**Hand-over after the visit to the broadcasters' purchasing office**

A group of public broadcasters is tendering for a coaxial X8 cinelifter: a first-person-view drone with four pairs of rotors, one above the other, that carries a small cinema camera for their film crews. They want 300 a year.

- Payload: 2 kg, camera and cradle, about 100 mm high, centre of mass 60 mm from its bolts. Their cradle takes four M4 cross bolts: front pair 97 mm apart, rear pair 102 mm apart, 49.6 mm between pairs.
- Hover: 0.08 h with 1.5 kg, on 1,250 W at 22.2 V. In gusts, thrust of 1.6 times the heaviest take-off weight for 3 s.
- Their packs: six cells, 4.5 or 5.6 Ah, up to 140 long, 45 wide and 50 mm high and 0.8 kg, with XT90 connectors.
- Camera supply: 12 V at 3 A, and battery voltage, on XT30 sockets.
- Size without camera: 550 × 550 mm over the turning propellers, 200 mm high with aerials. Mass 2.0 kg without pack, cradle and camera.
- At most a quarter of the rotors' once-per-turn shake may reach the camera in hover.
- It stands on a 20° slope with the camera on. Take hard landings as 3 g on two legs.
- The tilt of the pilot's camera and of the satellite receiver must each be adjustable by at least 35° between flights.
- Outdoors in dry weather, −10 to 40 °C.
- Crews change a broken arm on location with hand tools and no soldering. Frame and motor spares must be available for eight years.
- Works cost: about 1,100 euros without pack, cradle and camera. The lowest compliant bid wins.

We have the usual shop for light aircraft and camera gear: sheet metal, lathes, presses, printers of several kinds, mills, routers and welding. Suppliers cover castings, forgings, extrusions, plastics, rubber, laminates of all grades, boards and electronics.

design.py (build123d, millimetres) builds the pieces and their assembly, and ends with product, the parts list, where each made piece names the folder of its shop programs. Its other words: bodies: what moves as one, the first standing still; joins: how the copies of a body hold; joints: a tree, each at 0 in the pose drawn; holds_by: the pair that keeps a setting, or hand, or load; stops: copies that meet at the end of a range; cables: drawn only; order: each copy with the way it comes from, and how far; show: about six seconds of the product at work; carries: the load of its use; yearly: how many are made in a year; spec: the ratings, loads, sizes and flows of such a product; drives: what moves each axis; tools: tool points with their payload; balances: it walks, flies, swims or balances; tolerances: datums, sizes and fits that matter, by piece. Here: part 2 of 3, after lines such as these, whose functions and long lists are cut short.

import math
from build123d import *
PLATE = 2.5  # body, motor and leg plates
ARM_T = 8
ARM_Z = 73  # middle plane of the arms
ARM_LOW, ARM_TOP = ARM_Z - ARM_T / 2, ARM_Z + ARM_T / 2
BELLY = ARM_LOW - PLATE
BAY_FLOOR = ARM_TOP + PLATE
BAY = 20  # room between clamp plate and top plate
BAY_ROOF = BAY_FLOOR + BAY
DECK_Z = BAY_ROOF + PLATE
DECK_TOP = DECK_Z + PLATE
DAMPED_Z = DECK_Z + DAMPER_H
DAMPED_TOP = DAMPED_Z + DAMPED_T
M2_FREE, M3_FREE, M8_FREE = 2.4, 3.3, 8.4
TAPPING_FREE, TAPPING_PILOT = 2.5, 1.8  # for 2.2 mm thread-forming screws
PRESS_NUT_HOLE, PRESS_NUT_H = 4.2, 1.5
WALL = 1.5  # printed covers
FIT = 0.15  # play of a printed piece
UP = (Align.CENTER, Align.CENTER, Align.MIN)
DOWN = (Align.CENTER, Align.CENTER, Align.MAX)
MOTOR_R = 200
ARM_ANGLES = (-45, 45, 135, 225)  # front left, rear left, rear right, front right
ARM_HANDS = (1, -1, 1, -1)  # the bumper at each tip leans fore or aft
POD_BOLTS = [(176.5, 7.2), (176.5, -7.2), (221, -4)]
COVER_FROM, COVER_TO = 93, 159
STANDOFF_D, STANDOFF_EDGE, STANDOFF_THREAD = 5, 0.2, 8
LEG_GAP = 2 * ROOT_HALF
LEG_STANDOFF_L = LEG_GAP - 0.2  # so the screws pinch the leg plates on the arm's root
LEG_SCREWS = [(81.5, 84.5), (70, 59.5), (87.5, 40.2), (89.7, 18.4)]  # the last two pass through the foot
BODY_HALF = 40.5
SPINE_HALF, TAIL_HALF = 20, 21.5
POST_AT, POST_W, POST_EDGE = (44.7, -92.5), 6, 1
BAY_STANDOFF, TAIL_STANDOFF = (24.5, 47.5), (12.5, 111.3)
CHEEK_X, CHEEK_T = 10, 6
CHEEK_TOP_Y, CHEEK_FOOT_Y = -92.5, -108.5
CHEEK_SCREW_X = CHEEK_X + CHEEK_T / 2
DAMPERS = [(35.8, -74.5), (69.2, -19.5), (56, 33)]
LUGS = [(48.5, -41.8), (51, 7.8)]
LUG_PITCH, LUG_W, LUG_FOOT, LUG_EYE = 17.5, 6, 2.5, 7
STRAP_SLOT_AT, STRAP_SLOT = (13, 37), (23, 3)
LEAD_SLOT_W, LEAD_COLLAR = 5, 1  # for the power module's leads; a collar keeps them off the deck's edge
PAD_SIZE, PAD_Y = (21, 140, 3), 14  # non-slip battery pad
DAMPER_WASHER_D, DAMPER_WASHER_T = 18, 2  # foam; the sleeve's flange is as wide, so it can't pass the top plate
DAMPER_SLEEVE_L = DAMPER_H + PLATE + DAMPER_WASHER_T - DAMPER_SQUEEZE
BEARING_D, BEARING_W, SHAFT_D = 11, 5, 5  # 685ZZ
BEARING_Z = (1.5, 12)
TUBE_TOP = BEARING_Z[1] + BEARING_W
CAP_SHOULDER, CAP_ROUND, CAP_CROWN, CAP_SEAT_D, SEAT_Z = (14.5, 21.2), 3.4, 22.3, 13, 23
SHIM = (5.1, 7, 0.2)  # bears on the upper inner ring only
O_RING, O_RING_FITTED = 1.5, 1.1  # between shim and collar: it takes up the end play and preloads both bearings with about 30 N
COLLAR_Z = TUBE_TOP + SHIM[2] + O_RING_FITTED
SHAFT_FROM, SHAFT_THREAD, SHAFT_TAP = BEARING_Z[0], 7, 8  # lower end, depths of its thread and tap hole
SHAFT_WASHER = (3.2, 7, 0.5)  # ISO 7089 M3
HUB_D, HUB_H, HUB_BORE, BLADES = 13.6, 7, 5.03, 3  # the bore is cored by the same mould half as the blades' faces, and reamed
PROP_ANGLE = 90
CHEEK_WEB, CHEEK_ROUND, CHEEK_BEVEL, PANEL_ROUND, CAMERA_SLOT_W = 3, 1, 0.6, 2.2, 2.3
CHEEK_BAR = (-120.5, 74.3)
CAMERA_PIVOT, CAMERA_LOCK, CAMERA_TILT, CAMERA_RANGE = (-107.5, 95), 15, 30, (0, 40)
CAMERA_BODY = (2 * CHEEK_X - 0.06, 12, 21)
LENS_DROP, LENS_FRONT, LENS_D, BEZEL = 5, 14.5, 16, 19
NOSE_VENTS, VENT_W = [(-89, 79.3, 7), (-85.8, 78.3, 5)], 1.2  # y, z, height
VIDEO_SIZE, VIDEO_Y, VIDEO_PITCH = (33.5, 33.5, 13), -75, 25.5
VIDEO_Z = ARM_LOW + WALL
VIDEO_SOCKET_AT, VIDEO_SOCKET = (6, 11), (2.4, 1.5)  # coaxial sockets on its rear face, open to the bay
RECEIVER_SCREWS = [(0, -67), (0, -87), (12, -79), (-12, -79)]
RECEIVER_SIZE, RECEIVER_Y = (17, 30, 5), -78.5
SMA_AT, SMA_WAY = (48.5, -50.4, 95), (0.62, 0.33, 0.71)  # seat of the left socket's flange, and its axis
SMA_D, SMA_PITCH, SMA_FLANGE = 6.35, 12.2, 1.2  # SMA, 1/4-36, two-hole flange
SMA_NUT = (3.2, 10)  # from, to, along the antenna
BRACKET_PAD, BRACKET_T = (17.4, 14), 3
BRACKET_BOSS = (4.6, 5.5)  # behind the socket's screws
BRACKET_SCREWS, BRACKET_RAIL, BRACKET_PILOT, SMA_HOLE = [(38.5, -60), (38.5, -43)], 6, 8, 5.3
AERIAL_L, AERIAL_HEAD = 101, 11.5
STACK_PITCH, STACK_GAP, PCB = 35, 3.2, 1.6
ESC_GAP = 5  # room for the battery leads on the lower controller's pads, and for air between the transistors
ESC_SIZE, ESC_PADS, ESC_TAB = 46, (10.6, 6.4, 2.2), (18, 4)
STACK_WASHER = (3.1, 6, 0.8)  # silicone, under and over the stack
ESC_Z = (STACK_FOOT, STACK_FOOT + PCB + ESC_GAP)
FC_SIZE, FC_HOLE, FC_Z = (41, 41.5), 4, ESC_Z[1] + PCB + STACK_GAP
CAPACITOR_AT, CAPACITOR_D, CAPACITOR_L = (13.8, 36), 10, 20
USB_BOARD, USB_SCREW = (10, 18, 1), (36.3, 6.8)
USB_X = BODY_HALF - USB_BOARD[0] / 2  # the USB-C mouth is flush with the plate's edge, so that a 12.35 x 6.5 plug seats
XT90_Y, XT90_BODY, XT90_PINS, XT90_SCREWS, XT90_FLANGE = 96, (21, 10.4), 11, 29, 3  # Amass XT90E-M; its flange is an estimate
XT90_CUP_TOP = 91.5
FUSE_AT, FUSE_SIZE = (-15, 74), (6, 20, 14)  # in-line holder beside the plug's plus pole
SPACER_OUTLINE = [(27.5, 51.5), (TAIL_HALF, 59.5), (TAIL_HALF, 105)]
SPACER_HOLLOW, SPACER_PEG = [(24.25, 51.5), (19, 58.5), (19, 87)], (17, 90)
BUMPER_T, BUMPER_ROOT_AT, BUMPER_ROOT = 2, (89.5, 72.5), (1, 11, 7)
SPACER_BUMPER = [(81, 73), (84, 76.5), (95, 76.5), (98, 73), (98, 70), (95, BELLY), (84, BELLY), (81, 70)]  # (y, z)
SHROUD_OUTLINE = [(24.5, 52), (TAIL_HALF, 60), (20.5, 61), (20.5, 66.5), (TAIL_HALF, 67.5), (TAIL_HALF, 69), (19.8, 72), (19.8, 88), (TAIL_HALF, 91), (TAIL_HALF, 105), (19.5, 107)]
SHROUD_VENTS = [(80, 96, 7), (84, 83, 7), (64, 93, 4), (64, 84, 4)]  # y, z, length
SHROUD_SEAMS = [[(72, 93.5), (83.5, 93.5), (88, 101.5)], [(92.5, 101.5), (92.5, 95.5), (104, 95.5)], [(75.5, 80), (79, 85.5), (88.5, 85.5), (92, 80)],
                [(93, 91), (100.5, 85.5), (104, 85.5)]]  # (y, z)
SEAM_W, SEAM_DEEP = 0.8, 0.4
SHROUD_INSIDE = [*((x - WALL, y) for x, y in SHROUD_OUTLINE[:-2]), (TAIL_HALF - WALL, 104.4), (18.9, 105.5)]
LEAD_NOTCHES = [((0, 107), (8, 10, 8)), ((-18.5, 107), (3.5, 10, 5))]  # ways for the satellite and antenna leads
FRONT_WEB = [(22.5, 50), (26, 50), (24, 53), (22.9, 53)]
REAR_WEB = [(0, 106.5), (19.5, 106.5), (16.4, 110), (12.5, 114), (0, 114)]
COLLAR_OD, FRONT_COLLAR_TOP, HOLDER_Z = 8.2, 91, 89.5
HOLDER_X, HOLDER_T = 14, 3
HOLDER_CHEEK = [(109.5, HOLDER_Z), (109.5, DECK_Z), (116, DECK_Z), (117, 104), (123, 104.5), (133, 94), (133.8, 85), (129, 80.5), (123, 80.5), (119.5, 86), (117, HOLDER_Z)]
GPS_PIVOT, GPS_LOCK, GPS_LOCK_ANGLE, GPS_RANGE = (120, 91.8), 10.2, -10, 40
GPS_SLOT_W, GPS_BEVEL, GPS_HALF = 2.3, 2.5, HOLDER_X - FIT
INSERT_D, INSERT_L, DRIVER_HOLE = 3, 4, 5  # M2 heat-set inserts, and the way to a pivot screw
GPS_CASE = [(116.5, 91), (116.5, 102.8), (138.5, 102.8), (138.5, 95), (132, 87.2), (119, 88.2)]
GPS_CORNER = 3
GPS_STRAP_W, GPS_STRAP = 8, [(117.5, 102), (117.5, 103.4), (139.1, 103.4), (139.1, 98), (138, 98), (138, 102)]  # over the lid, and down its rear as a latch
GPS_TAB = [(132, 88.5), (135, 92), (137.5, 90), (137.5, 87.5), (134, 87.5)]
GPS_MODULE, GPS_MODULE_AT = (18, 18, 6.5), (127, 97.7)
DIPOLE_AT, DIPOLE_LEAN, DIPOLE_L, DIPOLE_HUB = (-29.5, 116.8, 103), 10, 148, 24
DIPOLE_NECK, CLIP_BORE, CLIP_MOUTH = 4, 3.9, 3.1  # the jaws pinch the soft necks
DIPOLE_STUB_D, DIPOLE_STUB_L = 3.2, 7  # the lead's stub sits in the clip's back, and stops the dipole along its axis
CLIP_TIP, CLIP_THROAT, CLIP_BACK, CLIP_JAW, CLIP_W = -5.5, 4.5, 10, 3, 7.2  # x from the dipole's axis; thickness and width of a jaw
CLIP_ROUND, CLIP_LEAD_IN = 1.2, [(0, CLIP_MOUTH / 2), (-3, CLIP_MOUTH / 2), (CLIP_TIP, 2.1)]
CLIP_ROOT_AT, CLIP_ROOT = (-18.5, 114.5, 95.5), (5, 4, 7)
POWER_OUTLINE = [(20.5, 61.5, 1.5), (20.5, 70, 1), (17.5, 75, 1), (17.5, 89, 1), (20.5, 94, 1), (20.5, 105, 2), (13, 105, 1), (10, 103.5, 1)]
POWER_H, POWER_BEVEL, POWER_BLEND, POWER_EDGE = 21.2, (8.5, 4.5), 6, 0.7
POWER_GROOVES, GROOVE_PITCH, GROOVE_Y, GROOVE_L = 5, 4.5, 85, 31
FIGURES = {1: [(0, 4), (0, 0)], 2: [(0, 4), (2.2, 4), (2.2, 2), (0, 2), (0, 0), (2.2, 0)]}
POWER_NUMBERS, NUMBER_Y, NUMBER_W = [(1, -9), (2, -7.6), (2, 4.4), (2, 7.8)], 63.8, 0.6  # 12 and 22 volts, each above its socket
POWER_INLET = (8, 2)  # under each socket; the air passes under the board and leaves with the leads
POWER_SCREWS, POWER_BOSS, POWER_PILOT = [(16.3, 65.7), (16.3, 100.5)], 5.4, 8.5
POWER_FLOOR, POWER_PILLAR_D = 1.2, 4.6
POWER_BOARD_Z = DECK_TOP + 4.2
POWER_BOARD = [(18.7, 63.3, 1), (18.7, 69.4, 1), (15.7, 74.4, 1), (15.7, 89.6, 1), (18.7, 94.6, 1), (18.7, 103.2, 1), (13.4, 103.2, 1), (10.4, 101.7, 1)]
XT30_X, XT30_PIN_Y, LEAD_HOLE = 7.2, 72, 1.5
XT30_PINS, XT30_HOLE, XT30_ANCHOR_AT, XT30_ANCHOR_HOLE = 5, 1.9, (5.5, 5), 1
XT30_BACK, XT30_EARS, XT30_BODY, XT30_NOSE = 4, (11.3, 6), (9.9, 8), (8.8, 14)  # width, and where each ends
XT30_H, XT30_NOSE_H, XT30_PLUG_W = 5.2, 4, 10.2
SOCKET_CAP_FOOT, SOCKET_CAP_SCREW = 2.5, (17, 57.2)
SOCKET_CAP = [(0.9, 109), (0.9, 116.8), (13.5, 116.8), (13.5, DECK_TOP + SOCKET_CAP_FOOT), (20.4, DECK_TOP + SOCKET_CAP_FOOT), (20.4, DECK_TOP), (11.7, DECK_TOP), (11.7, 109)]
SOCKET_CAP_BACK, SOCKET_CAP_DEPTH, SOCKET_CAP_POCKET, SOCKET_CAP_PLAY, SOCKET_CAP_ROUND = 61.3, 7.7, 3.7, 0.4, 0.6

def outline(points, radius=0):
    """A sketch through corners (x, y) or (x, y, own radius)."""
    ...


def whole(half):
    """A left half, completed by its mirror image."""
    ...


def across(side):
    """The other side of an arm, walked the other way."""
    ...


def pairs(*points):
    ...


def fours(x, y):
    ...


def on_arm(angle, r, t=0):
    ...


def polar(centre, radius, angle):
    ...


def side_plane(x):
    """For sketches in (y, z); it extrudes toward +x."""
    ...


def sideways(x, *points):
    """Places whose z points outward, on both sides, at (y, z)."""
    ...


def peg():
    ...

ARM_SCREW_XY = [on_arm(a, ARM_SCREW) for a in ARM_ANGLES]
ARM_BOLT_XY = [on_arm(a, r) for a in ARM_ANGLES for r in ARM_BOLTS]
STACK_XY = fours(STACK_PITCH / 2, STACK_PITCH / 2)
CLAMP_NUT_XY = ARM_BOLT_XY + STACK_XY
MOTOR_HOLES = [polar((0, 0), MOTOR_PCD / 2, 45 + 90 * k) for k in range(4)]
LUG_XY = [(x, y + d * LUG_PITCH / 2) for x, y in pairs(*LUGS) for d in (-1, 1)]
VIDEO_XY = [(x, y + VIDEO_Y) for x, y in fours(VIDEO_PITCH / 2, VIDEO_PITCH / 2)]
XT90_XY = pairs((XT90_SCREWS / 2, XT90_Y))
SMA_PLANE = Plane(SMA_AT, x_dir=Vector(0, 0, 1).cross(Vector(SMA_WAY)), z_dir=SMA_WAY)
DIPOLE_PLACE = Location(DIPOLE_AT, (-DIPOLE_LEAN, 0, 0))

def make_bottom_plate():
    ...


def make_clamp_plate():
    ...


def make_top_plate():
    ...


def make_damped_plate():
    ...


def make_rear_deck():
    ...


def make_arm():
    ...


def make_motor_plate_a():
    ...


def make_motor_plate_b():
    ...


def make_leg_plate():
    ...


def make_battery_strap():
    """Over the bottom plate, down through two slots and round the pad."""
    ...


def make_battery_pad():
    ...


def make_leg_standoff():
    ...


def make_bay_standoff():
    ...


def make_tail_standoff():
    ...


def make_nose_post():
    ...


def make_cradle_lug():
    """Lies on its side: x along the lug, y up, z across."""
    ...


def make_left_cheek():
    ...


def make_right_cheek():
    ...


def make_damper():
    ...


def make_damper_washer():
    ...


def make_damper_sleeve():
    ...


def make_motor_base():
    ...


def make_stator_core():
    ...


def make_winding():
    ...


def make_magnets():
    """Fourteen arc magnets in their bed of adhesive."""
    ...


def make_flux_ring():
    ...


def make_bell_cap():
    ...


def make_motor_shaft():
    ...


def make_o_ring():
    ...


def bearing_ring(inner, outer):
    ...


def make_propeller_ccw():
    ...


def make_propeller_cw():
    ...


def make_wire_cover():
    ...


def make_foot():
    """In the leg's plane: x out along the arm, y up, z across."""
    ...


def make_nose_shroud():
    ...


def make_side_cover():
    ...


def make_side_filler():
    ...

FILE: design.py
def make_tail_spacer():
    with BuildPart() as spacer:
        with BuildSketch(Plane.XY.offset(ARM_LOW)):
            add(outline(whole(SPACER_OUTLINE), 1))
            add(outline(whole(SPACER_HOLLOW)), mode=Mode.SUBTRACT)
            with Locations((0, XT90_Y)):
                RectangleRounded(XT90_BODY[0] + 0.5, XT90_BODY[1] + 0.5, 2, mode=Mode.SUBTRACT)
        extrude(amount=ARM_T)
        for side in (1, -1):
            with BuildSketch(side_plane(side * (TAIL_HALF + FIT))):
                add(outline(SPACER_BUMPER))
            extrude(amount=side * BUMPER_T)
            with Locations((side * TAIL_HALF, *BUMPER_ROOT_AT)):
                Box(*BUMPER_ROOT)
        with Locations([(x, y, ARM_LOW) for x, y in pairs(SPACER_PEG)]):
            add(peg(), rotation=(180, 0, 0))
        with Locations([(x, y, ARM_TOP) for x, y in XT90_XY]):
            Hole(M3_FREE / 2 + 0.1)
    return spacer.part


def shroud_seams():
    """Shallow panel lines, which follow both side walls."""
    with BuildPart() as seams:
        with BuildSketch(side_plane(0)):
            for seam in SHROUD_SEAMS:
                for start, end in zip(seam, seam[1:]):
                    SlotCenterPoint((Vector(start) + Vector(end)) / 2, end, SEAM_W)
        extrude(amount=BODY_HALF, both=True)
        extrude(outline(whole([(x - SEAM_DEEP, y) for x, y in SHROUD_OUTLINE])), DECK_TOP, dir=(0, 0, 1), mode=Mode.SUBTRACT)
    return seams.part


def make_tail_shroud():
    with BuildPart() as shroud:
        with BuildSketch(Plane.XY.offset(BAY_FLOOR)):
            add(outline(whole(SHROUD_OUTLINE)))
            add(outline(whole(SHROUD_INSIDE)), mode=Mode.SUBTRACT)
        extrude(amount=DECK_Z - BAY_FLOOR)
        for at, top, web in ((BAY_STANDOFF, FRONT_COLLAR_TOP, FRONT_WEB), (TAIL_STANDOFF, HOLDER_Z, REAR_WEB)):
            with BuildSketch(Plane.XY.offset(BAY_FLOOR)):
                with Locations(pairs(at)):
                    Circle(COLLAR_OD / 2)
                add(outline(web))
                mirror(about=Plane.YZ)
                with Locations(pairs(at)):
                    Circle(STANDOFF_D / 2 + FIT, mode=Mode.SUBTRACT)
            extrude(amount=top - BAY_FLOOR)
        with BuildSketch(side_plane(0)):
            for y, z, length in SHROUD_VENTS:
                with Locations((y, z)):
                    SlotOverall(length, VENT_W)
        extrude(amount=BODY_HALF, both=True, mode=Mode.SUBTRACT)
        add(shroud_seams(), mode=Mode.SUBTRACT)
        for (x, y), notch in LEAD_NOTCHES:
            with Locations((x, y, DECK_Z)):
                Box(*notch, align=DOWN, mode=Mode.SUBTRACT)
    return shroud.part


def gps_lock(angle=0):
    return polar(GPS_PIVOT, GPS_LOCK, GPS_LOCK_ANGLE - angle)


def make_tail_holder():
    jaw = DIPOLE_HUB / 2
    side = [(CLIP_THROAT, jaw), (CLIP_TIP, jaw), (CLIP_TIP, jaw + CLIP_JAW)]
    with BuildPart() as clip:  # holds the dipole, about its axis
        with BuildSketch(Plane.XZ):
            add(outline([*side, (CLIP_BACK, jaw + CLIP_JAW, CLIP_JAW), (CLIP_BACK, -jaw - CLIP_JAW), *across(side)]))
        extrude(amount=CLIP_W / 2, both=True)
        fillet(clip.edges().filter_by(Axis.Z).group_by(Axis.X)[0], CLIP_ROUND)
        Cylinder(CLIP_BORE / 2, 2 * DIPOLE_HUB, mode=Mode.SUBTRACT)
        with BuildSketch(side_plane(0)):
            Circle((DIPOLE_STUB_D + FIT) / 2)
        extrude(amount=CLIP_BACK, mode=Mode.SUBTRACT)
        with BuildSketch():
            Polygon(*CLIP_LEAD_IN, *across(CLIP_LEAD_IN), align=None)
        extrude(amount=DIPOLE_HUB, both=True, mode=Mode.SUBTRACT)
    with BuildPart() as holder:
        for side in (1, -1):
            with BuildSketch(side_plane(side * HOLDER_X)):
                add(outline(HOLDER_CHEEK))
                SlotArc(Edge.make_three_point_arc(*[gps_lock(GPS_RANGE * k / 2) for k in range(3)]), GPS_SLOT_W, mode=Mode.SUBTRACT)
                with Locations(GPS_PIVOT):
                    Circle(GPS_SLOT_W / 2, mode=Mode.SUBTRACT)
            extrude(amount=side * HOLDER_T)
        with Locations([(x, y, HOLDER_Z) for x, y in pairs(TAIL_STANDOFF)]):
            Cylinder(COLLAR_OD / 2 - 0.1, DECK_Z - HOLDER_Z, align=UP)
        with Locations((0, TAIL_STANDOFF[1], HOLDER_Z)):
            Box(2 * TAIL_STANDOFF[0], HOLDER_T, HOLDER_T, align=UP)
        with Locations(CLIP_ROOT_AT):
            Box(*CLIP_ROOT)
        add(clip.part.moved(DIPOLE_PLACE))
        with Locations([(x, y, DECK_Z) for x, y in pairs(TAIL_STANDOFF)]):
            Hole(STANDOFF_D / 2 + FIT, BAY)
        with BuildSketch(side_plane(-HOLDER_X - HOLDER_T)):
            with Locations(GPS_PIVOT):
                Circle(DRIVER_HOLE / 2)
        extrude(amount=-BAY, mode=Mode.SUBTRACT)  # lets a driver reach the pivot screw
    return holder.part


def make_gps_case():
    (y, z), rear = GPS_MODULE_AT, GPS_CASE[2][0]
    with BuildPart() as case:
        with BuildSketch(side_plane(0)):
            add(outline(GPS_CASE))
        extrude(amount=GPS_HALF, both=True)
        chamfer(case.faces().sort_by(Axis.Z)[-1].edges().filter_by(Axis.Y), GPS_BEVEL)
        with BuildSketch():
            add(outline(whole([(GPS_HALF, 0), (GPS_HALF, rear - GPS_CORNER), (GPS_HALF - GPS_CORNER, rear)])))
        extrude(amount=DECK_TOP, mode=Mode.INTERSECT)
        with BuildSketch(side_plane(0)):
            add(outline(GPS_STRAP))
            add(outline(GPS_TAB))
        extrude(amount=GPS_STRAP_W / 2, both=True)
        with Locations((0, y - 1, z)):
            Box(GPS_MODULE[0] + 0.4, GPS_MODULE[1] + 2.4, GPS_MODULE[2] + 2 * FIT, mode=Mode.SUBTRACT)
        with Locations(sideways(GPS_HALF, GPS_PIVOT, gps_lock())):
            Hole(INSERT_D / 2, INSERT_L + 0.5)
    return case.part


def make_left_antenna_bracket():
    (x, front), (_, rear) = BRACKET_SCREWS
    with BuildPart() as bracket:
        with BuildSketch(SMA_PLANE):
            add(outline(whole([(4, -BRACKET_PAD[1] / 2), (BRACKET_PAD[0] / 2, -2), (BRACKET_PAD[0] / 2, BRACKET_PAD[1])]), 2.5))
        extrude(amount=-BRACKET_T)
        with BuildSketch(SMA_PLANE):
            with Locations(pairs((SMA_PITCH / 2, 0))):
                Circle(BRACKET_BOSS[0] / 2)
        extrude(amount=-BRACKET_BOSS[1])
        with BuildSketch(Plane.XY.offset(BAY_ROOF)):
            with Locations((x, (front + rear) / 2)):
                SlotCenterToCenter(rear - front, BRACKET_RAIL, rotation=90)
        extrude(amount=-BRACKET_RAIL)
        with Locations([(u, v, BAY_ROOF) for u, v in BRACKET_SCREWS]):
            Cylinder(BRACKET_BOSS[0] / 2 + 0.3, BRACKET_PILOT, align=DOWN)
        split(bisect_by=Plane.XY.offset(BAY_ROOF), keep=Keep.BOTTOM)
        with Locations(SMA_PLANE):
            Hole(SMA_HOLE / 2, BRACKET_T + 1)
            with Locations(pairs((SMA_PITCH / 2, 0))):
                Hole(TAPPING_PILOT / 2, BRACKET_BOSS[1])
        with Locations([(u, v, BAY_ROOF) for u, v in BRACKET_SCREWS]):
            Hole(TAPPING_PILOT / 2, BRACKET_PILOT)
    return bracket.part


def make_right_antenna_bracket():
    with BuildPart() as bracket:
        add(mirror(make_left_antenna_bracket(), about=Plane.YZ, mode=Mode.PRIVATE))
    return bracket.part


def power_body(wall):
    """The power module's shape, less a wall all round but underneath."""
    half, (run, drop), top = POWER_OUTLINE[0][0], POWER_BEVEL, POWER_H - wall
    with BuildPart() as body:
        with BuildSketch():
            add(outline(whole([(x, y) for x, y, _ in POWER_OUTLINE]) if wall else whole(POWER_OUTLINE)))
            if wall:
                offset(amount=-wall, kind=Kind.INTERSECTION)
        extrude(amount=top)
        with BuildSketch(Plane.XZ):
            add(outline(whole([(half + 1, 0), (half + 1, top - drop - drop / run), (half - run, top, POWER_BLEND - wall)])))
        extrude(amount=-MOTOR_R, mode=Mode.INTERSECT)
        if not wall:
            fillet([edge for edge in body.edges() if edge.bounding_box().min.Z > top / 2 and edge.length < GROOVE_L], POWER_EDGE)  # the lid's rim
    return body.part


def make_power_cover():
    board_top = POWER_BOARD_Z + PCB - DECK_TOP
    with BuildPart() as cover:
        add(power_body(0))
        add(power_body(WALL), mode=Mode.SUBTRACT)
        with Locations([(x, y, board_top) for x, y in pairs(*POWER_SCREWS)]):
            Box(POWER_BOSS, POWER_BOSS, POWER_H - POWER_BEVEL[1] - board_top + 0.3, align=UP)
            Hole(TAPPING_PILOT / 2, POWER_PILOT)
        with Locations((0, POWER_OUTLINE[0][1])):
            Box(2 * XT30_X + XT30_PLUG_W + 4 * FIT, 2 * WALL + 0.2, board_top + XT30_H + 2 * FIT, align=UP, mode=Mode.SUBTRACT)
        with BuildSketch(Plane.XY.offset(POWER_H)):
            with Locations((0, GROOVE_Y)):
                with GridLocations(GROOVE_PITCH, 0, POWER_GROOVES, 1):
                    SlotOverall(GROOVE_L, SEAM_W, rotation=90)
            for figure, x in POWER_NUMBERS:
                strokes = [Vector(x + u, NUMBER_Y + v) for u, v in FIGURES[figure]]
                for start, end in zip(strokes, strokes[1:]):
                    SlotCenterPoint((start + end) / 2, end, NUMBER_W)
        extrude(amount=-SEAM_DEEP, mode=Mode.SUBTRACT)
    return cover.part


def make_power_base():
    front, board_top = 2 * XT30_X + XT30_PLUG_W + 2 * FIT, POWER_BOARD_Z + PCB - DECK_TOP
    with BuildPart() as base:
        extrude(outline(whole(POWER_BOARD)), POWER_FLOOR, dir=(0, 0, 1))
        with BuildSketch(Plane.XY.shift_origin((0, XT90_Y, 0))):
            SlotCenterToCenter(XT90_PINS, LEAD_SLOT_W + 2 * LEAD_COLLAR)
        extrude(amount=-PLATE)
        with BuildSketch(Plane.XY.shift_origin((0, XT90_Y, 0))):
            SlotCenterToCenter(XT90_PINS, LEAD_SLOT_W)
        extrude(amount=PLATE, both=True, mode=Mode.SUBTRACT)
        with Locations((0, POWER_OUTLINE[0][1] + WALL / 2)):  # closes the cover's front round the sockets
            Box(front, WALL, board_top - 2 * FIT, align=UP)
            Box(2 * XT30_X - XT30_PLUG_W - 4 * FIT, WALL, board_top + XT30_H, align=UP)
            with Locations([(x, 0, POWER_FLOOR) for x in (XT30_X, -XT30_X)]):
                Box(POWER_INLET[0], WALL, POWER_INLET[1], align=UP, mode=Mode.SUBTRACT)
        with Locations((0, POWER_BOARD[0][1])):
            Box(front, 2, POWER_FLOOR, align=UP)
        with Locations(pairs(*POWER_SCREWS)):
            Cylinder(POWER_PILLAR_D / 2, POWER_BOARD_Z - DECK_TOP, align=UP)
            Hole(TAPPING_FREE / 2)
    return base.part


def make_socket_cap():
    """Fits over the socket's nose from the front, with its foot on the rear deck."""
    back = Plane.XZ.offset(-SOCKET_CAP_BACK)
    with BuildPart() as cap:
        with BuildSketch(back):
            add(outline(SOCKET_CAP, SOCKET_CAP_ROUND))
        extrude(amount=SOCKET_CAP_DEPTH)
        with BuildSketch(back):
            with Locations((XT30_X, POWER_BOARD_Z + PCB + XT30_H / 2)):
                Rectangle(XT30_NOSE[0] + 2 * SOCKET_CAP_PLAY, XT30_NOSE_H + 2 * SOCKET_CAP_PLAY)
        extrude(amount=SOCKET_CAP_POCKET, mode=Mode.SUBTRACT)
        with Locations((*SOCKET_CAP_SCREW, DECK_TOP + SOCKET_CAP_FOOT)):
            Hole(M3_FREE / 2)
    return cap.part


# ================================================================ boards
def make_power_board():
    with BuildPart() as board:
        extrude(outline(whole(POWER_BOARD)), PCB, dir=(0, 0, 1))
        with Locations(pairs(*POWER_SCREWS)):
            Hole(M2_FREE / 2)
        with Locations(pairs((XT30_X, XT30_PIN_Y))):
            with Locations(pairs((XT30_PINS / 2, 0))):
                Hole(XT30_HOLE / 2, PCB + 1)
            with Locations(pairs((XT30_ANCHOR_AT[0], -XT30_ANCHOR_AT[1]))):
                Hole(XT30_ANCHOR_HOLE / 2, PCB + 1)
        with Locations(pairs((XT90_PINS / 2, XT90_Y))):
            Hole(LEAD_HOLE / 2, PCB + 1)
    return board.part


def make_flight_controller():
    with BuildPart() as board:
        with BuildSketch():
            RectangleRounded(*FC_SIZE, 2)
        extrude(amount=PCB)
        with Locations(STACK_XY):
            Hole(FC_HOLE / 2)
    return board.part


# ================================================================ bought units
def make_speed_controller():
    with BuildPart() as esc:
        with BuildSketch():
            RectangleRounded(ESC_SIZE, ESC_SIZE, 3)
            with Locations((0, (ESC_SIZE + ESC_TAB[1]) / 2)):
                Rectangle(*ESC_TAB)  # battery pads
        extrude(amount=PCB)
        with Locations((0, 0, PCB / 2)):
            with GridLocations(31, 4.3, 2, 6):
                Box(6, 3.6, PCB + 2)  # 24 transistors, on both sides
            with GridLocations(11, 13, 2, 2):
                Box(5, 5, PCB + 1.8)  # processors and gate drivers
        with Locations((-6, -ESC_SIZE / 2 + 2.1, PCB)):
            Box(10, 4.2, 2.9, align=UP)  # JST SH socket, 8 ways
        with Locations(STACK_XY):
            Hole(3.1 / 2)
    return esc.part


def stack_spacer(height, neck=False):
    with BuildPart() as spacer:
        Cylinder(3, height, align=UP)
        if neck:
            Cylinder(FC_HOLE / 2, height + PCB, align=UP)
        Hole(3.1 / 2)
    return spacer.part


def make_capacitor():
    with BuildPart() as can:
        Cylinder(CAPACITOR_D / 2, CAPACITOR_L, align=UP)
        fillet(can.edges().filter_by(GeomType.CIRCLE), 0.6)
    return can.part


def make_battery_plug():
    with BuildPart() as plug:
        with BuildSketch(Plane.XY.offset(BELLY)):
            RectangleRounded(*XT90_BODY, 2)
        extrude(amount=BAY_FLOOR - BELLY)
        with BuildSketch(Plane.XY.offset(BELLY)):
            add(outline([(-9.5, -4.2), (7, -4.2), (9.5, -1.7), (9.5, 1.7), (7, 4.2), (-9.5, 4.2)], 0.8))  # keyed mouth
        extrude(amount=11, mode=Mode.SUBTRACT)
        with BuildSketch(Plane.XY.offset(BAY_FLOOR)):
            SlotCenterToCenter(XT90_SCREWS, 7)
            RectangleRounded(*XT90_BODY, 2)
        extrude(amount=XT90_FLANGE)
        with Locations([(x, 0, BELLY + 1.5) for x in (XT90_PINS / 2, -XT90_PINS / 2)]):
            Cylinder(4.5 / 2, XT90_CUP_TOP - BELLY - 1.5, align=UP)
        with Locations([(x, y, BAY_FLOOR + XT90_FLANGE) for x, y in pairs((XT90_SCREWS / 2, 0))]):
            Hole(3 / 2, XT90_FLANGE)  # M3
    return plug.part


def make_fuse():
    with BuildPart() as holder:
        Box(*FUSE_SIZE, align=UP)
        fillet(holder.edges().filter_by(Axis.Z), 1)
    return holder.part


def xt30_section(width, height):
    """Flat on the plus side, chamfered on the minus side."""
    w, h, key = width / 2, height / 2, 0.3 * height
    return outline([(-w, -h), (w - key, -h), (w, key - h), (w, h - key), (w - key, h), (-w, h)], 0.5)


def make_camera_socket():
    """XT30PW-F, the female half; its solder pins stand at y = 0, and it looks toward -y."""
    back = Plane.XZ.shift_origin((0, 0, XT30_H / 2)).offset(XT30_BACK)
    with BuildPart() as socket:
        for (width, end), height in ((XT30_BODY, XT30_H), (XT30_NOSE, XT30_NOSE_H)):
            with BuildSketch(back):
                add(xt30_section(width, height))
            extrude(amount=end - XT30_BACK)
        with Locations((0, -XT30_ANCHOR_AT[1])):
            Box(XT30_EARS[0], XT30_EARS[1] - XT30_BACK, XT30_H / 2, align=UP)
        with Locations(pairs((XT30_ANCHOR_AT[0], -XT30_ANCHOR_AT[1]))):
            Cylinder(0.4 * XT30_ANCHOR_HOLE, 2 * PCB)
        with BuildSketch(back):
            with Locations(pairs((XT30_PINS / 2, 0))):
                Rectangle(1.2, 1.2)
        extrude(amount=-XT30_BACK)
        with Locations([(x, 0, XT30_H / 2 + 0.8) for x in (XT30_PINS / 2, -XT30_PINS / 2)]):
            Cylinder(0.45 * XT30_HOLE, XT30_H, align=DOWN)
        with Locations(back.offset(XT30_NOSE[1] - XT30_BACK)):
            with Locations(pairs((XT30_PINS / 2, 0))):
                Hole(2 / 2, XT30_NOSE[1] - XT30_BODY[1])  # the sunk contacts
    return socket.part


def make_usb_board():
    with BuildPart() as board:
        Box(*USB_BOARD, align=UP)
        with BuildSketch(side_plane(USB_BOARD[0] / 2)):
            with Locations((0, USB_BOARD[2] + 1.55)):
                SlotOverall(8.94, 3.2)  # USB-C
        extrude(amount=-7.3)
        with BuildSketch(side_plane(USB_BOARD[0] / 2)):
            with Locations((0, USB_BOARD[2] + 1.55)):
                SlotOverall(8.34, 2.56)
                Rectangle(6.7, 0.7, mode=Mode.SUBTRACT)
        extrude(amount=-6.2, mode=Mode.SUBTRACT)
        with Locations([(USB_SCREW[0] - USB_X, side * USB_SCREW[1]) for side in (1, -1)]):
            Hole(TAPPING_FREE / 2)
    return board.part

def make_video_unit():
    with BuildPart() as unit:
        with BuildSketch():
            RectangleRounded(*VIDEO_SIZE[:2], 3)
        extrude(amount=VIDEO_SIZE[2])
        with Locations((0, 0, VIDEO_SIZE[2])):
            with GridLocations(3.5, 1, 7, 1):
                Box(1.5, 22, 2, mode=Mode.SUBTRACT)  # cooling grooves
        with BuildSketch(Plane.XZ.offset(-VIDEO_SIZE[1] / 2)):
            with Locations(pairs(VIDEO_SOCKET_AT)):
                Circle(VIDEO_SOCKET[0] / 2)
        extrude(amount=-VIDEO_SOCKET[1])
        with Locations(fours(VIDEO_PITCH / 2, VIDEO_PITCH / 2)):
            Cylinder(2 / 2, 5.5, align=UP, mode=Mode.SUBTRACT)  # M2
    return unit.part


def make_pilot_camera():
    """Looks toward -y; the origin lies on its pivot."""
    front = Plane.XZ.shift_origin((0, 0, -LENS_DROP))
    with BuildPart() as camera:
        with Locations((0, 0, -CAMERA_LOCK / 2)):
            Box(*CAMERA_BODY)
        chamfer(camera.edges().filter_by(Axis.X), 1.5)
        with BuildSketch(front):
            Circle(LENS_D / 2 - 0.5)
        extrude(amount=LENS_FRONT - 1)
        with BuildSketch(front.offset(LENS_FRONT)):
            RectangleRounded(BEZEL, BEZEL, 6)
        extrude(amount=-4.5)
        chamfer(camera.faces().sort_by(Axis.Y)[0].edges(), 0.7)
        with Locations(front.offset(LENS_FRONT)):
            Cone(LENS_D / 2 - 2, LENS_D / 2, 1.5, align=DOWN, mode=Mode.SUBTRACT)
        with Locations(front.offset(LENS_FRONT - 7)):
            Sphere(6.7)  # the front lens
        with Locations([Location((side * CAMERA_BODY[0] / 2, 0, z), (0, side * 90, 0)) for side in (1, -1) for z in (0, -CAMERA_LOCK)]):
            Hole(2 / 2, 4)  # M2
    return camera.part


def make_receiver():
    with BuildPart() as receiver:
        with BuildSketch():
            with Locations((0, RECEIVER_Y)):
                RectangleRounded(*RECEIVER_SIZE[:2], 2)
            with Locations((0, RECEIVER_SCREWS[2][1])):
                SlotCenterToCenter(2 * RECEIVER_SCREWS[2][0], 6)
        extrude(amount=-RECEIVER_SIZE[2])
        with Locations(RECEIVER_SCREWS):
            Hole(2 / 2)  # M2
    return receiver.part


def make_gps_module():
    with BuildPart() as module:
        Box(*GPS_MODULE)
        chamfer(module.edges().filter_by(Axis.Z), 1)
    return module.part


def make_sma_socket():
    with BuildPart() as socket:
        with BuildSketch():
            SlotCenterToCenter(SMA_PITCH, 5)
            Circle(SMA_D / 2 + 0.3)
        extrude(amount=SMA_FLANGE)
        Cylinder(SMA_D / 2, 7, align=UP)
        Cylinder(2.5, 5, align=DOWN)
        with Locations(pairs((SMA_PITCH / 2, 0))):
            Hole(TAPPING_FREE / 2)
    return socket.part


def make_antenna_nut():
    with BuildPart() as nut:
        with BuildSketch(Plane.XY.offset(SMA_NUT[0])):
            RegularPolygon(4, 6, major_radius=False)
        extrude(amount=SMA_NUT[1] - SMA_NUT[0])
        Cylinder(SMA_D / 2, 7, align=UP, mode=Mode.SUBTRACT)
    return nut.part


def make_video_antenna():
    high = AERIAL_HEAD * math.sqrt(2 / 3)
    head = [(*polar((0, 0), AERIAL_HEAD, 60 * k), AERIAL_L) for k in range(6)]
    head += [(*polar((0, 0), AERIAL_HEAD / math.sqrt(3), 120 * k + 30 * side), AERIAL_L + side * high) for k in range(3) for side in (1, -1)]
    with BuildPart() as antenna:
        with BuildSketch(Plane.XZ):
            Polygon((0, SMA_NUT[1]), (3, SMA_NUT[1]), (3, 22), (2.3, 23), (2.3, 30), (1.6, 32), (1.6, AERIAL_L), (0, AERIAL_L), align=None)
        revolve(axis=Axis.Z)
        ConvexPolyhedron(head)
    return antenna.part


def make_control_antenna():
    tip = DIPOLE_L / 2
    half = [(2.9, 2), (DIPOLE_NECK / 2, DIPOLE_HUB / 2 - 0.5), (DIPOLE_NECK / 2, DIPOLE_HUB / 2 + 3.5), (0.9, DIPOLE_HUB / 2 + 4), (0.9, tip - 11), (1.8, tip - 10.5), (1.8, tip - 1), (1, tip), (0, tip)]
    with BuildPart() as dipole:
        with BuildSketch(Plane.XZ):
            Polygon(*across(half), *half, align=None)
        revolve(axis=Axis.Z)
        with Locations(side_plane(0)):
            Cylinder(DIPOLE_STUB_D / 2, DIPOLE_STUB_L, align=UP)  # where the lead leaves
    return dipole.part


def make_propeller_nut():
    with BuildPart() as nut:
        Cylinder(11.8 / 2, 1, align=UP)
        with BuildSketch():
            RegularPolygon(4, 6, major_radius=False)
        extrude(amount=4.8)
        Cylinder(3.8, 6.4, align=UP)
        fillet(nut.edges().filter_by(GeomType.CIRCLE).sort_by(Axis.Z)[-1], 0.9)
        Hole(SHAFT_D / 2)
    return nut.part


# head's diameter and height, key
HEADS = {("ISO7380", 3): (5.7, 1.65, 2), ("ISO7380", 8): (14, 4.4, 5), ("ISO10642", 3): (6.72, 1.86, 2), ("ISO7045", 2): (4, 1.6, 1.3), ("TAPPING", 2.2): (4.2, 1.8, 1.3)}


def make_screw(name):
    """A standard screw, by its catalogue name."""
    kind, size = name.split()
    d, length = map(float, size.lstrip("M").split("x"))
    head, high, key = HEADS[kind, d]
    top = 0 if kind == "ISO10642" else high
    with BuildPart() as screw:
        with BuildSketch(Plane.XZ):
            with BuildLine():
                tip = [(0, top), (0, -length), (0.4 * d, -length), (d / 2, -length + 0.1 * d)]
                if kind == "ISO10642":
                    Polyline(*tip, (d / 2, -high), (head / 2, 0), close=True)
                else:
                    land, flat = (head / 2, high * (0.15 if kind == "ISO7380" else 0.45)), (0.66 * key, high)
                    Polyline(flat, *tip, (d / 2, 0), (head / 2, 0), land)
                    RadiusArc(flat, land, 0.55 * head)
            make_face()
        revolve(axis=Axis.Z)
        with BuildSketch(Plane.XY.offset(top)):
            if kind in ("ISO7045", "TAPPING"):
                Rectangle(key * 1.2, 0.5)
                Rectangle(0.5, key * 1.2)
            else:
                RegularPolygon(key / 2, 6, major_radius=False)
        extrude(amount=-0.6 * high, mode=Mode.SUBTRACT)
    return screw.part


def make_press_nut():
    with BuildPart() as nut:
        Cylinder(6.3 / 2, PRESS_NUT_H, align=UP)
        Cylinder(PRESS_NUT_HOLE / 2, 0.9, align=DOWN)
        Hole(3 / 2)
    return nut.part


def make_insert():
    with BuildPart() as insert:
        Cylinder(INSERT_D / 2, INSERT_L, align=DOWN)
        Hole(2 / 2)
    return insert.part


def make_stack_nut():
    with BuildPart() as nut:
        with BuildSketch():
            RegularPolygon(5.5 / 2, 6, major_radius=False)
        extrude(amount=2.4)
        Hole(3 / 2)
    return nut.part


def ring_washer(bore, outside, thickness):
    with BuildPart() as washer:
        Cylinder(outside / 2, thickness, align=UP)
        Hole(bore / 2)
    return washer.part


# ================================================================ where every copy stands
FLIP = Rot(180, 0, 0)


def over(points, z):
    return [Pos(x, y, z) for x, y in points]


def under(points, z):
    return [Pos(x, y, z) * FLIP for x, y in points]


ARMS = [Rot(0, 0, a) for a in ARM_ANGLES]
# arm, layer (1 upper, -1 lower) and hand of the propeller (1 anticlockwise)
ROTORS = [(k, layer, ARM_HANDS[k] * layer) for k in range(4) for layer in (1, -1)]
ARM_FACES = [ARMS[k] * Pos(0, 0, ARM_Z) * Rot(90 - 90 * layer, 0, 0) * Pos(0, 0, ARM_T / 2) for k, layer, _ in ROTORS]
MOTORS = [face * Pos(MOTOR_R, 0, PLATE) for face in ARM_FACES]
PROPELLERS = [Pos(*on_arm(ARM_ANGLES[k], MOTOR_R), ARM_Z + layer * (ARM_T / 2 + PLATE + SEAT_Z + HUB_H / 2) - HUB_H / 2) * Rot(0, 0, hand * PROP_ANGLE) for k, layer, hand in ROTORS]
LEGS = [arm * Rot(90, 0, 0) for arm in ARMS]
SMAS = [SMA_PLANE.location, Plane((-SMA_AT[0], *SMA_AT[1:]), x_dir=Vector(0, 0, 1).cross(Vector(-SMA_WAY[0], *SMA_WAY[1:])), z_dir=(-SMA_WAY[0], *SMA_WAY[1:])).location]
CAMERA_PLACE = Pos(0, *CAMERA_PIVOT) * Rot(-CAMERA_TILT, 0, 0)
CAMERA_LOCK_AT = polar(CAMERA_PIVOT, CAMERA_LOCK, -90 - CAMERA_TILT)
HERE, BOTH_SIDES = [Location()], [Location(), Rot(0, 0, 180)]


def handed(places, hand):
    return [place for place, rotor in zip(places, ROTORS) if rotor[2] == hand]


PLACES = {
    "Bottom plate": [Pos(0, 0, BELLY)],
    "Clamp plate": [Pos(0, 0, ARM_TOP)],
    "Top plate": [Pos(0, 0, BAY_ROOF)],
    "Rear deck": [Pos(0, 0, DECK_Z)],
    "Damped plate": [Pos(0, 0, DAMPED_Z)],
    "Battery pad": [Pos(0, PAD_Y, BELLY - PAD_SIZE[2])],
    "Battery strap": over([(0, side * STRAP_SLOT_AT[1]) for side in (-1, 1)], (ARM_LOW + BELLY - PAD_SIZE[2]) / 2),
    "Arm": [arm * Pos(0, 0, ARM_Z) * Rot(90 - 90 * hand, 0, 0) for arm, hand in zip(ARMS, ARM_HANDS)],
    "Arm screw, thread lock": under(ARM_SCREW_XY, BELLY),
    "Arm bolt, thread lock": under(ARM_BOLT_XY, BELLY),
    "Press nut": over(CLAMP_NUT_XY, BAY_FLOOR) + under(LUG_XY, DAMPED_Z) + under([SOCKET_CAP_SCREW], DECK_Z),
    "Motor plate A": [face * Pos(MOTOR_R, 0, 0) for face in handed(ARM_FACES, 1)],
    "Motor plate B": [face * Pos(MOTOR_R, 0, 0) for face in handed(ARM_FACES, -1)],
    "Pod screw, thread lock": [face * Pos(r, rotor[2] * t, PLATE) for face, rotor in zip(ARM_FACES, ROTORS) for r, t in POD_BOLTS],
    "Wire cover": [face * Pos(COVER_FROM, 0, 0) for face in ARM_FACES],
    "Motor base": MOTORS,
    "Stator core": MOTORS,
    "Stator winding": MOTORS,
    "Bearing outer ring": [motor * Pos(0, 0, z) for motor in MOTORS for z in BEARING_Z],
    "Bearing inner ring": [motor * Pos(0, 0, z) for motor in MOTORS for z in BEARING_Z],
    "Bearing shim": [motor * Pos(0, 0, TUBE_TOP) for motor in MOTORS],
    "Preload O-ring": [motor * Pos(0, 0, COLLAR_Z - O_RING_FITTED / 2) for motor in MOTORS],
    "Motor shaft": MOTORS,
    "Bell cap": MOTORS,
    "Flux ring": MOTORS,
    "Rotor magnets": MOTORS,
    "Shaft washer": [motor * Pos(0, 0, SHAFT_FROM) * FLIP for motor in MOTORS],
    "Shaft screw, thread lock": [motor * Pos(0, 0, SHAFT_FROM - SHAFT_WASHER[2]) * FLIP for motor in MOTORS],
    "Motor screw, thread lock": [motor * place for motor in MOTORS for place in under(MOTOR_HOLES, -PLATE)],
    "Propeller CCW": handed(PROPELLERS, 1),
    "Propeller CW": handed(PROPELLERS, -1),
    "Propeller lock nut": [motor * Pos(0, 0, SEAT_Z + HUB_H) for motor in MOTORS],
    "Leg plate": [leg * Pos(0, 0, z) for leg in LEGS for z in (LEG_GAP / 2, -LEG_GAP / 2 - PLATE)],
    "Leg standoff": [leg * place for leg in LEGS for place in over(LEG_SCREWS, -LEG_STANDOFF_L / 2)],
    "Leg screw, thread lock": [leg * place for leg in LEGS for place in over(LEG_SCREWS, LEG_GAP / 2 + PLATE) + under(LEG_SCREWS, -LEG_GAP / 2 - PLATE)],
    "Foot": LEGS,
    "Side filler": BOTH_SIDES,
    "Side cover": [side * Pos(0, 0, BAY_FLOOR) for side in BOTH_SIDES],
    "Tail spacer": HERE,
    "Bay standoff": over(fours(*BAY_STANDOFF), BAY_FLOOR) + [Pos(-CHEEK_X, *CHEEK_BAR) * Rot(0, 90, 0)],
    "Tail standoff": over(pairs(TAIL_STANDOFF), BAY_FLOOR),
    "Nose post": over(pairs(POST_AT), ARM_LOW),
    "Frame screw, thread lock": (under(fours(*BAY_STANDOFF) + pairs(TAIL_STANDOFF), ARM_TOP) + under(pairs(POST_AT), BELLY)
                                 + over(fours(*BAY_STANDOFF)[:2] + pairs(POST_AT, (CHEEK_SCREW_X, CHEEK_TOP_Y)), DECK_Z) + over(pairs(TAIL_STANDOFF), DECK_TOP)
                                 + over(LUG_XY, DAMPED_TOP + LUG_FOOT) + over([SOCKET_CAP_SCREW], DECK_TOP + SOCKET_CAP_FOOT)),
    "Long frame screw, thread lock": over(pairs(BAY_STANDOFF), DECK_TOP) + sideways(CHEEK_X + CHEEK_T, CHEEK_BAR),
    "Cheek screw, thread lock": under(pairs((CHEEK_SCREW_X, CHEEK_FOOT_Y)), BELLY),
    "Left cheek": [side_plane(CHEEK_X).location],
    "Right cheek": [Rot(0, 0, 180) * side_plane(CHEEK_X).location],
    "Pilot camera": [CAMERA_PLACE],
    "Camera clamp screw, thread lock": sideways(CHEEK_X + CHEEK_WEB, CAMERA_PIVOT, CAMERA_LOCK_AT),
    "Nose shroud": HERE,
    "Video unit": [Pos(0, VIDEO_Y, VIDEO_Z)],
    "Video unit screw, thread lock": under(VIDEO_XY, BELLY),
    "Control receiver": [Pos(0, 0, BAY_ROOF)],
    "Receiver screw, thread lock": over(RECEIVER_SCREWS, DECK_Z),
    "Left antenna bracket": HERE,
    "Right antenna bracket": HERE,
    "SMA socket": SMAS,
    "Socket screw": [sma * place for sma in SMAS for place in over(pairs((SMA_PITCH / 2, 0)), SMA_FLANGE)],
    "Video antenna nut": SMAS,
    "Video antenna": SMAS,
    "Tapping screw": over(pairs(*BRACKET_SCREWS), DECK_Z),
    "Stack screw, thread lock": under(STACK_XY, BELLY),
    "Stack washer": over(STACK_XY, BAY_FLOOR + PRESS_NUT_H) + over(STACK_XY, FC_Z + PCB),
    "Stack spacer": over(STACK_XY, ESC_Z[0] + PCB),
    "Stack grommet": over(STACK_XY, FC_Z - STACK_GAP),
    "Stack nut": over(STACK_XY, FC_Z + PCB + STACK_WASHER[2]),
    "Speed controller": [Pos(0, 0, z) for z in ESC_Z],
    "Flight controller board": [Pos(0, 0, FC_Z)],
    "Capacitor": [Pos(x, y, BAY_FLOOR + CAPACITOR_D / 2) * Rot(-90, 0, 0) for x, y in pairs(CAPACITOR_AT)],
    "USB board": [Pos(USB_X, 0, BAY_FLOOR)],
    "USB board screw": over([(USB_SCREW[0], side * USB_SCREW[1]) for side in (1, -1)], BAY_FLOOR + USB_BOARD[2]),
    "Battery plug": [Pos(0, XT90_Y, 0)],
    "Plug screw, thread lock": under(XT90_XY, BELLY),
    "Camera fuse": [Pos(*FUSE_AT, BAY_FLOOR)],
    "Tail shroud": HERE,
    "Tail holder": HERE,
    "GPS case": HERE,
    "GPS module": [Pos(0, *GPS_MODULE_AT)],
    "GPS insert": sideways(GPS_HALF, GPS_PIVOT, gps_lock()),
    "GPS clamp screw, thread lock": sideways(HOLDER_X + HOLDER_T, GPS_PIVOT, gps_lock()),
    "Control antenna": [DIPOLE_PLACE],
    "Power base": [Pos(0, 0, DECK_TOP)],
    "Power board": [Pos(0, 0, POWER_BOARD_Z)],
    "Camera socket": over(pairs((XT30_X, XT30_PIN_Y)), POWER_BOARD_Z + PCB),
    "Power cover": [Pos(0, 0, DECK_TOP)],
    "Power cover screw": under(pairs(*POWER_SCREWS), DECK_Z),
    "Socket cap": HERE,
    "Damper": over(pairs(*DAMPERS), DECK_Z),
    "Damper washer": over(pairs(*DAMPERS), BAY_ROOF - DAMPER_WASHER_T),
    "Damper sleeve": over(pairs(*DAMPERS), DAMPED_Z - DAMPER_SLEEVE_L),
    "Damper bolt, thread lock": over(pairs(*DAMPERS), DAMPED_TOP),
    "Cradle lug": [Pos(x, y, DAMPED_TOP) * Plane.YZ.location for x, y in pairs(*LUGS)],
}
SCREWS = {
    "Arm bolt, thread lock": "ISO7380 M3x16", "Pod screw, thread lock": "ISO10642 M3x6", "Shaft screw, thread lock": "ISO7380 M3x6", "Motor screw, thread lock": "ISO7380 M3x6",
    "Leg screw, thread lock": "ISO7380 M3x8", "Frame screw, thread lock": "ISO7380 M3x8", "Long frame screw, thread lock": "ISO7380 M3x12", "Arm screw, thread lock": "ISO7380 M3x6",
    "Cheek screw, thread lock": "ISO7380 M3x6", "Plug screw, thread lock": "ISO7380 M3x16", "Stack screw, thread lock": "ISO7380 M3x32", "Damper bolt, thread lock": "ISO7380 M8x12",
    "Camera clamp screw, thread lock": "ISO7045 M2x6", "Receiver screw, thread lock": "ISO7045 M2x6", "Video unit screw, thread lock": "ISO7045 M2x8", "Socket screw": "TAPPING 2.2x6.5",
    "Tapping screw": "TAPPING 2.2x9.5", "USB board screw": "TAPPING 2.2x9.5", "GPS clamp screw, thread lock": "ISO7045 M2x6", "Power cover screw": "TAPPING 2.2x16",
}


def placed(name, shape=None):
    shape = shape or make_screw(SCREWS[name])
    return [place * shape for place in PLACES[name]]


if __name__ == "__main__":
    assembly = Compound(children=[
        *placed("Bottom plate", make_bottom_plate()),  # Bottom plate
        *placed("Clamp plate", make_clamp_plate()),  # Clamp plate
        *placed("Top plate", make_top_plate()),  # Top plate
        *placed("Rear deck", make_rear_deck()),  # Rear deck
        *placed("Damped plate", make_damped_plate()),  # Damped plate
        *placed("Battery pad", make_battery_pad()),  # Battery pad
        *placed("Battery strap", make_battery_strap()),  # Battery strap
        *placed("Arm", make_arm()),  # Arm
        *placed("Arm screw, thread lock"),  # Arm screw, thread lock
        *placed("Arm bolt, thread lock"),  # Arm bolt, thread lock
        *placed("Press nut", make_press_nut()),  # Press nut
        *placed("Motor plate A", make_motor_plate_a()),  # Motor plate A
        *placed("Motor plate B", make_motor_plate_b()),  # Motor plate B
        *placed("Pod screw, thread lock"),  # Pod screw, thread lock
        *placed("Wire cover", make_wire_cover()),  # Wire cover
        *placed("Motor base", make_motor_base()),  # Motor base
        *placed("Stator core", make_stator_core()),  # Stator core
        *placed("Stator winding", make_winding()),  # Stator winding
        *placed("Bearing outer ring", bearing_ring(7.3, BEARING_D)),  # Bearing outer ring
        *placed("Bearing inner ring", bearing_ring(SHAFT_D, 6.9)),  # Bearing inner ring
        *placed("Bearing shim", ring_washer(*SHIM)),  # Bearing shim
        *placed("Preload O-ring", make_o_ring()),  # Preload O-ring
        *placed("Motor shaft", make_motor_shaft()),  # Motor shaft
        *placed("Bell cap", make_bell_cap()),  # Bell cap
        *placed("Flux ring", make_flux_ring()),  # Flux ring
        *placed("Rotor magnets", make_magnets()),  # Rotor magnets
        *placed("Shaft washer", ring_washer(*SHAFT_WASHER)),  # Shaft washer
        *placed("Shaft screw, thread lock"),  # Shaft screw, thread lock
        *placed("Motor screw, thread lock"),  # Motor screw, thread lock
        *placed("Propeller CCW", make_propeller_ccw()),  # Propeller CCW
        *placed("Propeller CW", make_propeller_cw()),  # Propeller CW
        *placed("Propeller lock nut", make_propeller_nut()),  # Propeller lock nut
        *placed("Leg plate", make_leg_plate()),  # Leg plate
        *placed("Leg standoff", make_leg_standoff()),  # Leg standoff
        *placed("Leg screw, thread lock"),  # Leg screw, thread lock
        *placed("Foot", make_foot()),  # Foot
        *placed("Side filler", make_side_filler()),  # Side filler
        *placed("Side cover", make_side_cover()),  # Side cover
        *placed("Tail spacer", make_tail_spacer()),  # Tail spacer
        *placed("Bay standoff", make_bay_standoff()),  # Bay standoff
        *placed("Tail standoff", make_tail_standoff()),  # Tail standoff
        *placed("Nose post", make_nose_post()),  # Nose post
        *placed("Frame screw, thread lock"),  # Frame screw, thread lock
        *placed("Long frame screw, thread lock"),  # Long frame screw, thread lock
        *placed("Cheek screw, thread lock"),  # Cheek screw, thread lock
        *placed("Left cheek", make_left_cheek()),  # Left cheek
        *placed("Right cheek", make_right_cheek()),  # Right cheek
        *placed("Pilot camera", make_pilot_camera()),  # Pilot camera
        *placed("Camera clamp screw, thread lock"),  # Camera clamp screw, thread lock
        *placed("Nose shroud", make_nose_shroud()),  # Nose shroud
        *placed("Video unit", make_video_unit()),  # Video unit
        *placed("Video unit screw, thread lock"),  # Video unit screw, thread lock
        *placed("Control receiver", make_receiver()),  # Control receiver
        *placed("Receiver screw, thread lock"),  # Receiver screw, thread lock
        *placed("Left antenna bracket", make_left_antenna_bracket()),  # Left antenna bracket
        *placed("Right antenna bracket", make_right_antenna_bracket()),  # Right antenna bracket
        *placed("SMA socket", make_sma_socket()),  # SMA socket
        *placed("Socket screw"),  # Socket screw
        *placed("Video antenna nut", make_antenna_nut()),  # Video antenna nut
        *placed("Video antenna", make_video_antenna()),  # Video antenna
        *placed("Tapping screw"),  # Tapping screw
        *placed("Stack screw, thread lock"),  # Stack screw, thread lock
        *placed("Stack washer", ring_washer(*STACK_WASHER)),  # Stack washer
        *placed("Stack spacer", stack_spacer(ESC_GAP)),  # Stack spacer
        *placed("Stack grommet", stack_spacer(STACK_GAP, neck=True)),  # Stack grommet
        *placed("Stack nut", make_stack_nut()),  # Stack nut
        *placed("Speed controller", make_speed_controller()),  # Speed controller
        *placed("Flight controller board", make_flight_controller()),  # Flight controller board
        *placed("Capacitor", make_capacitor()),  # Capacitor
        *placed("USB board", make_usb_board()),  # USB board
        *placed("USB board screw"),  # USB board screw
        *placed("Battery plug", make_battery_plug()),  # Battery plug
        *placed("Plug screw, thread lock"),  # Plug screw, thread lock
        *placed("Camera fuse", make_fuse()),  # Camera fuse
        *placed("Tail shroud", make_tail_shroud()),  # Tail shroud
        *placed("Tail holder", make_tail_holder()),  # Tail holder
        *placed("GPS case", make_gps_case()),  # GPS case
        *placed("GPS module", make_gps_module()),  # GPS module
        *placed("GPS insert", make_insert()),  # GPS insert
        *placed("GPS clamp screw, thread lock"),  # GPS clamp screw, thread lock
        *placed("Control antenna", make_control_antenna()),  # Control antenna
        *placed("Power base", make_power_base()),  # Power base
        *placed("Power board", make_power_board()),  # Power board
        *placed("Camera socket", make_camera_socket()),  # Camera socket
        *placed("Power cover", make_power_cover()),  # Power cover
        *placed("Power cover screw"),  # Power cover screw
        *placed("Socket cap", make_socket_cap()),  # Socket cap
        *placed("Damper", make_damper()),  # Damper
        *placed("Damper washer", make_damper_washer()),  # Damper washer
        *placed("Damper sleeve", make_damper_sleeve()),  # Damper sleeve
        *placed("Damper bolt, thread lock"),  # Damper bolt, thread lock
        *placed("Cradle lug", make_cradle_lug()),  # Cradle lug
    ])


# ================================================================ the product
def copies(name, *numbers):
    return [f"{name}-{n}" for n in numbers or range(1, len(PLACES[name]) + 1)]


def share(name, k, of):
    """The copies that belong to number k of so many like units."""
    each = len(PLACES[name]) // of
    return copies(name)[k * each:(k + 1) * each]


def by_hand(k, ccw, cw):
    hand = ROTORS[k][2]
    return f"{ccw if hand == 1 else cw}-{sum(rotor[2] == hand for rotor in ROTORS[:k + 1])}"


def made(name, material, finish, *threads):
    return {name: {"folder": name.lower().replace(" ", "_"), "material": material, "finish": finish, **({"threads": list(threads)} if threads else {})}}


def bought(name, sold_as, material, finish, grams, *threads):
    return {name: {"bought": sold_as, "material": material, "finish": finish, "grams": grams, **({"threads": list(threads)} if threads else {})}}


def thread(d, start, end, male=False):
    return {"male": male, "d": d, "pitch": {2: 0.4, 3: 0.5, 4: 0.7, 5: 0.8, 8: 1.25, SMA_D: 25.4 / 36}[d], "from": list(start), "to": list(end)}


def upright(d, points, start, end):
    return [thread(d, (x, y, start), (x, y, end)) for x, y in points]


def end_threads(length):
    if length <= 2 * STANDOFF_THREAD:
        return upright(3, AXIS, 0, length)
    return upright(3, AXIS, 0, STANDOFF_THREAD) + upright(3, AXIS, length, length - STANDOFF_THREAD)


CARBON = "phenolic laminate"
LIGHT_ALLOY, MOTOR_ALLOY = "aluminium 6061-T6", "aluminium 7075-T6"
ARM_ALLOY = MOTOR_ALLOY
WEAVE, BLACK, RED, BLACK_METAL, GUNMETAL = "#333335 plastic", "#262628 plastic", "#dc1420 plastic", "#232325 anodised aluminium", "#3d3d40 anodised aluminium"
AXIS = [(0, 0)]
PIECES = {}
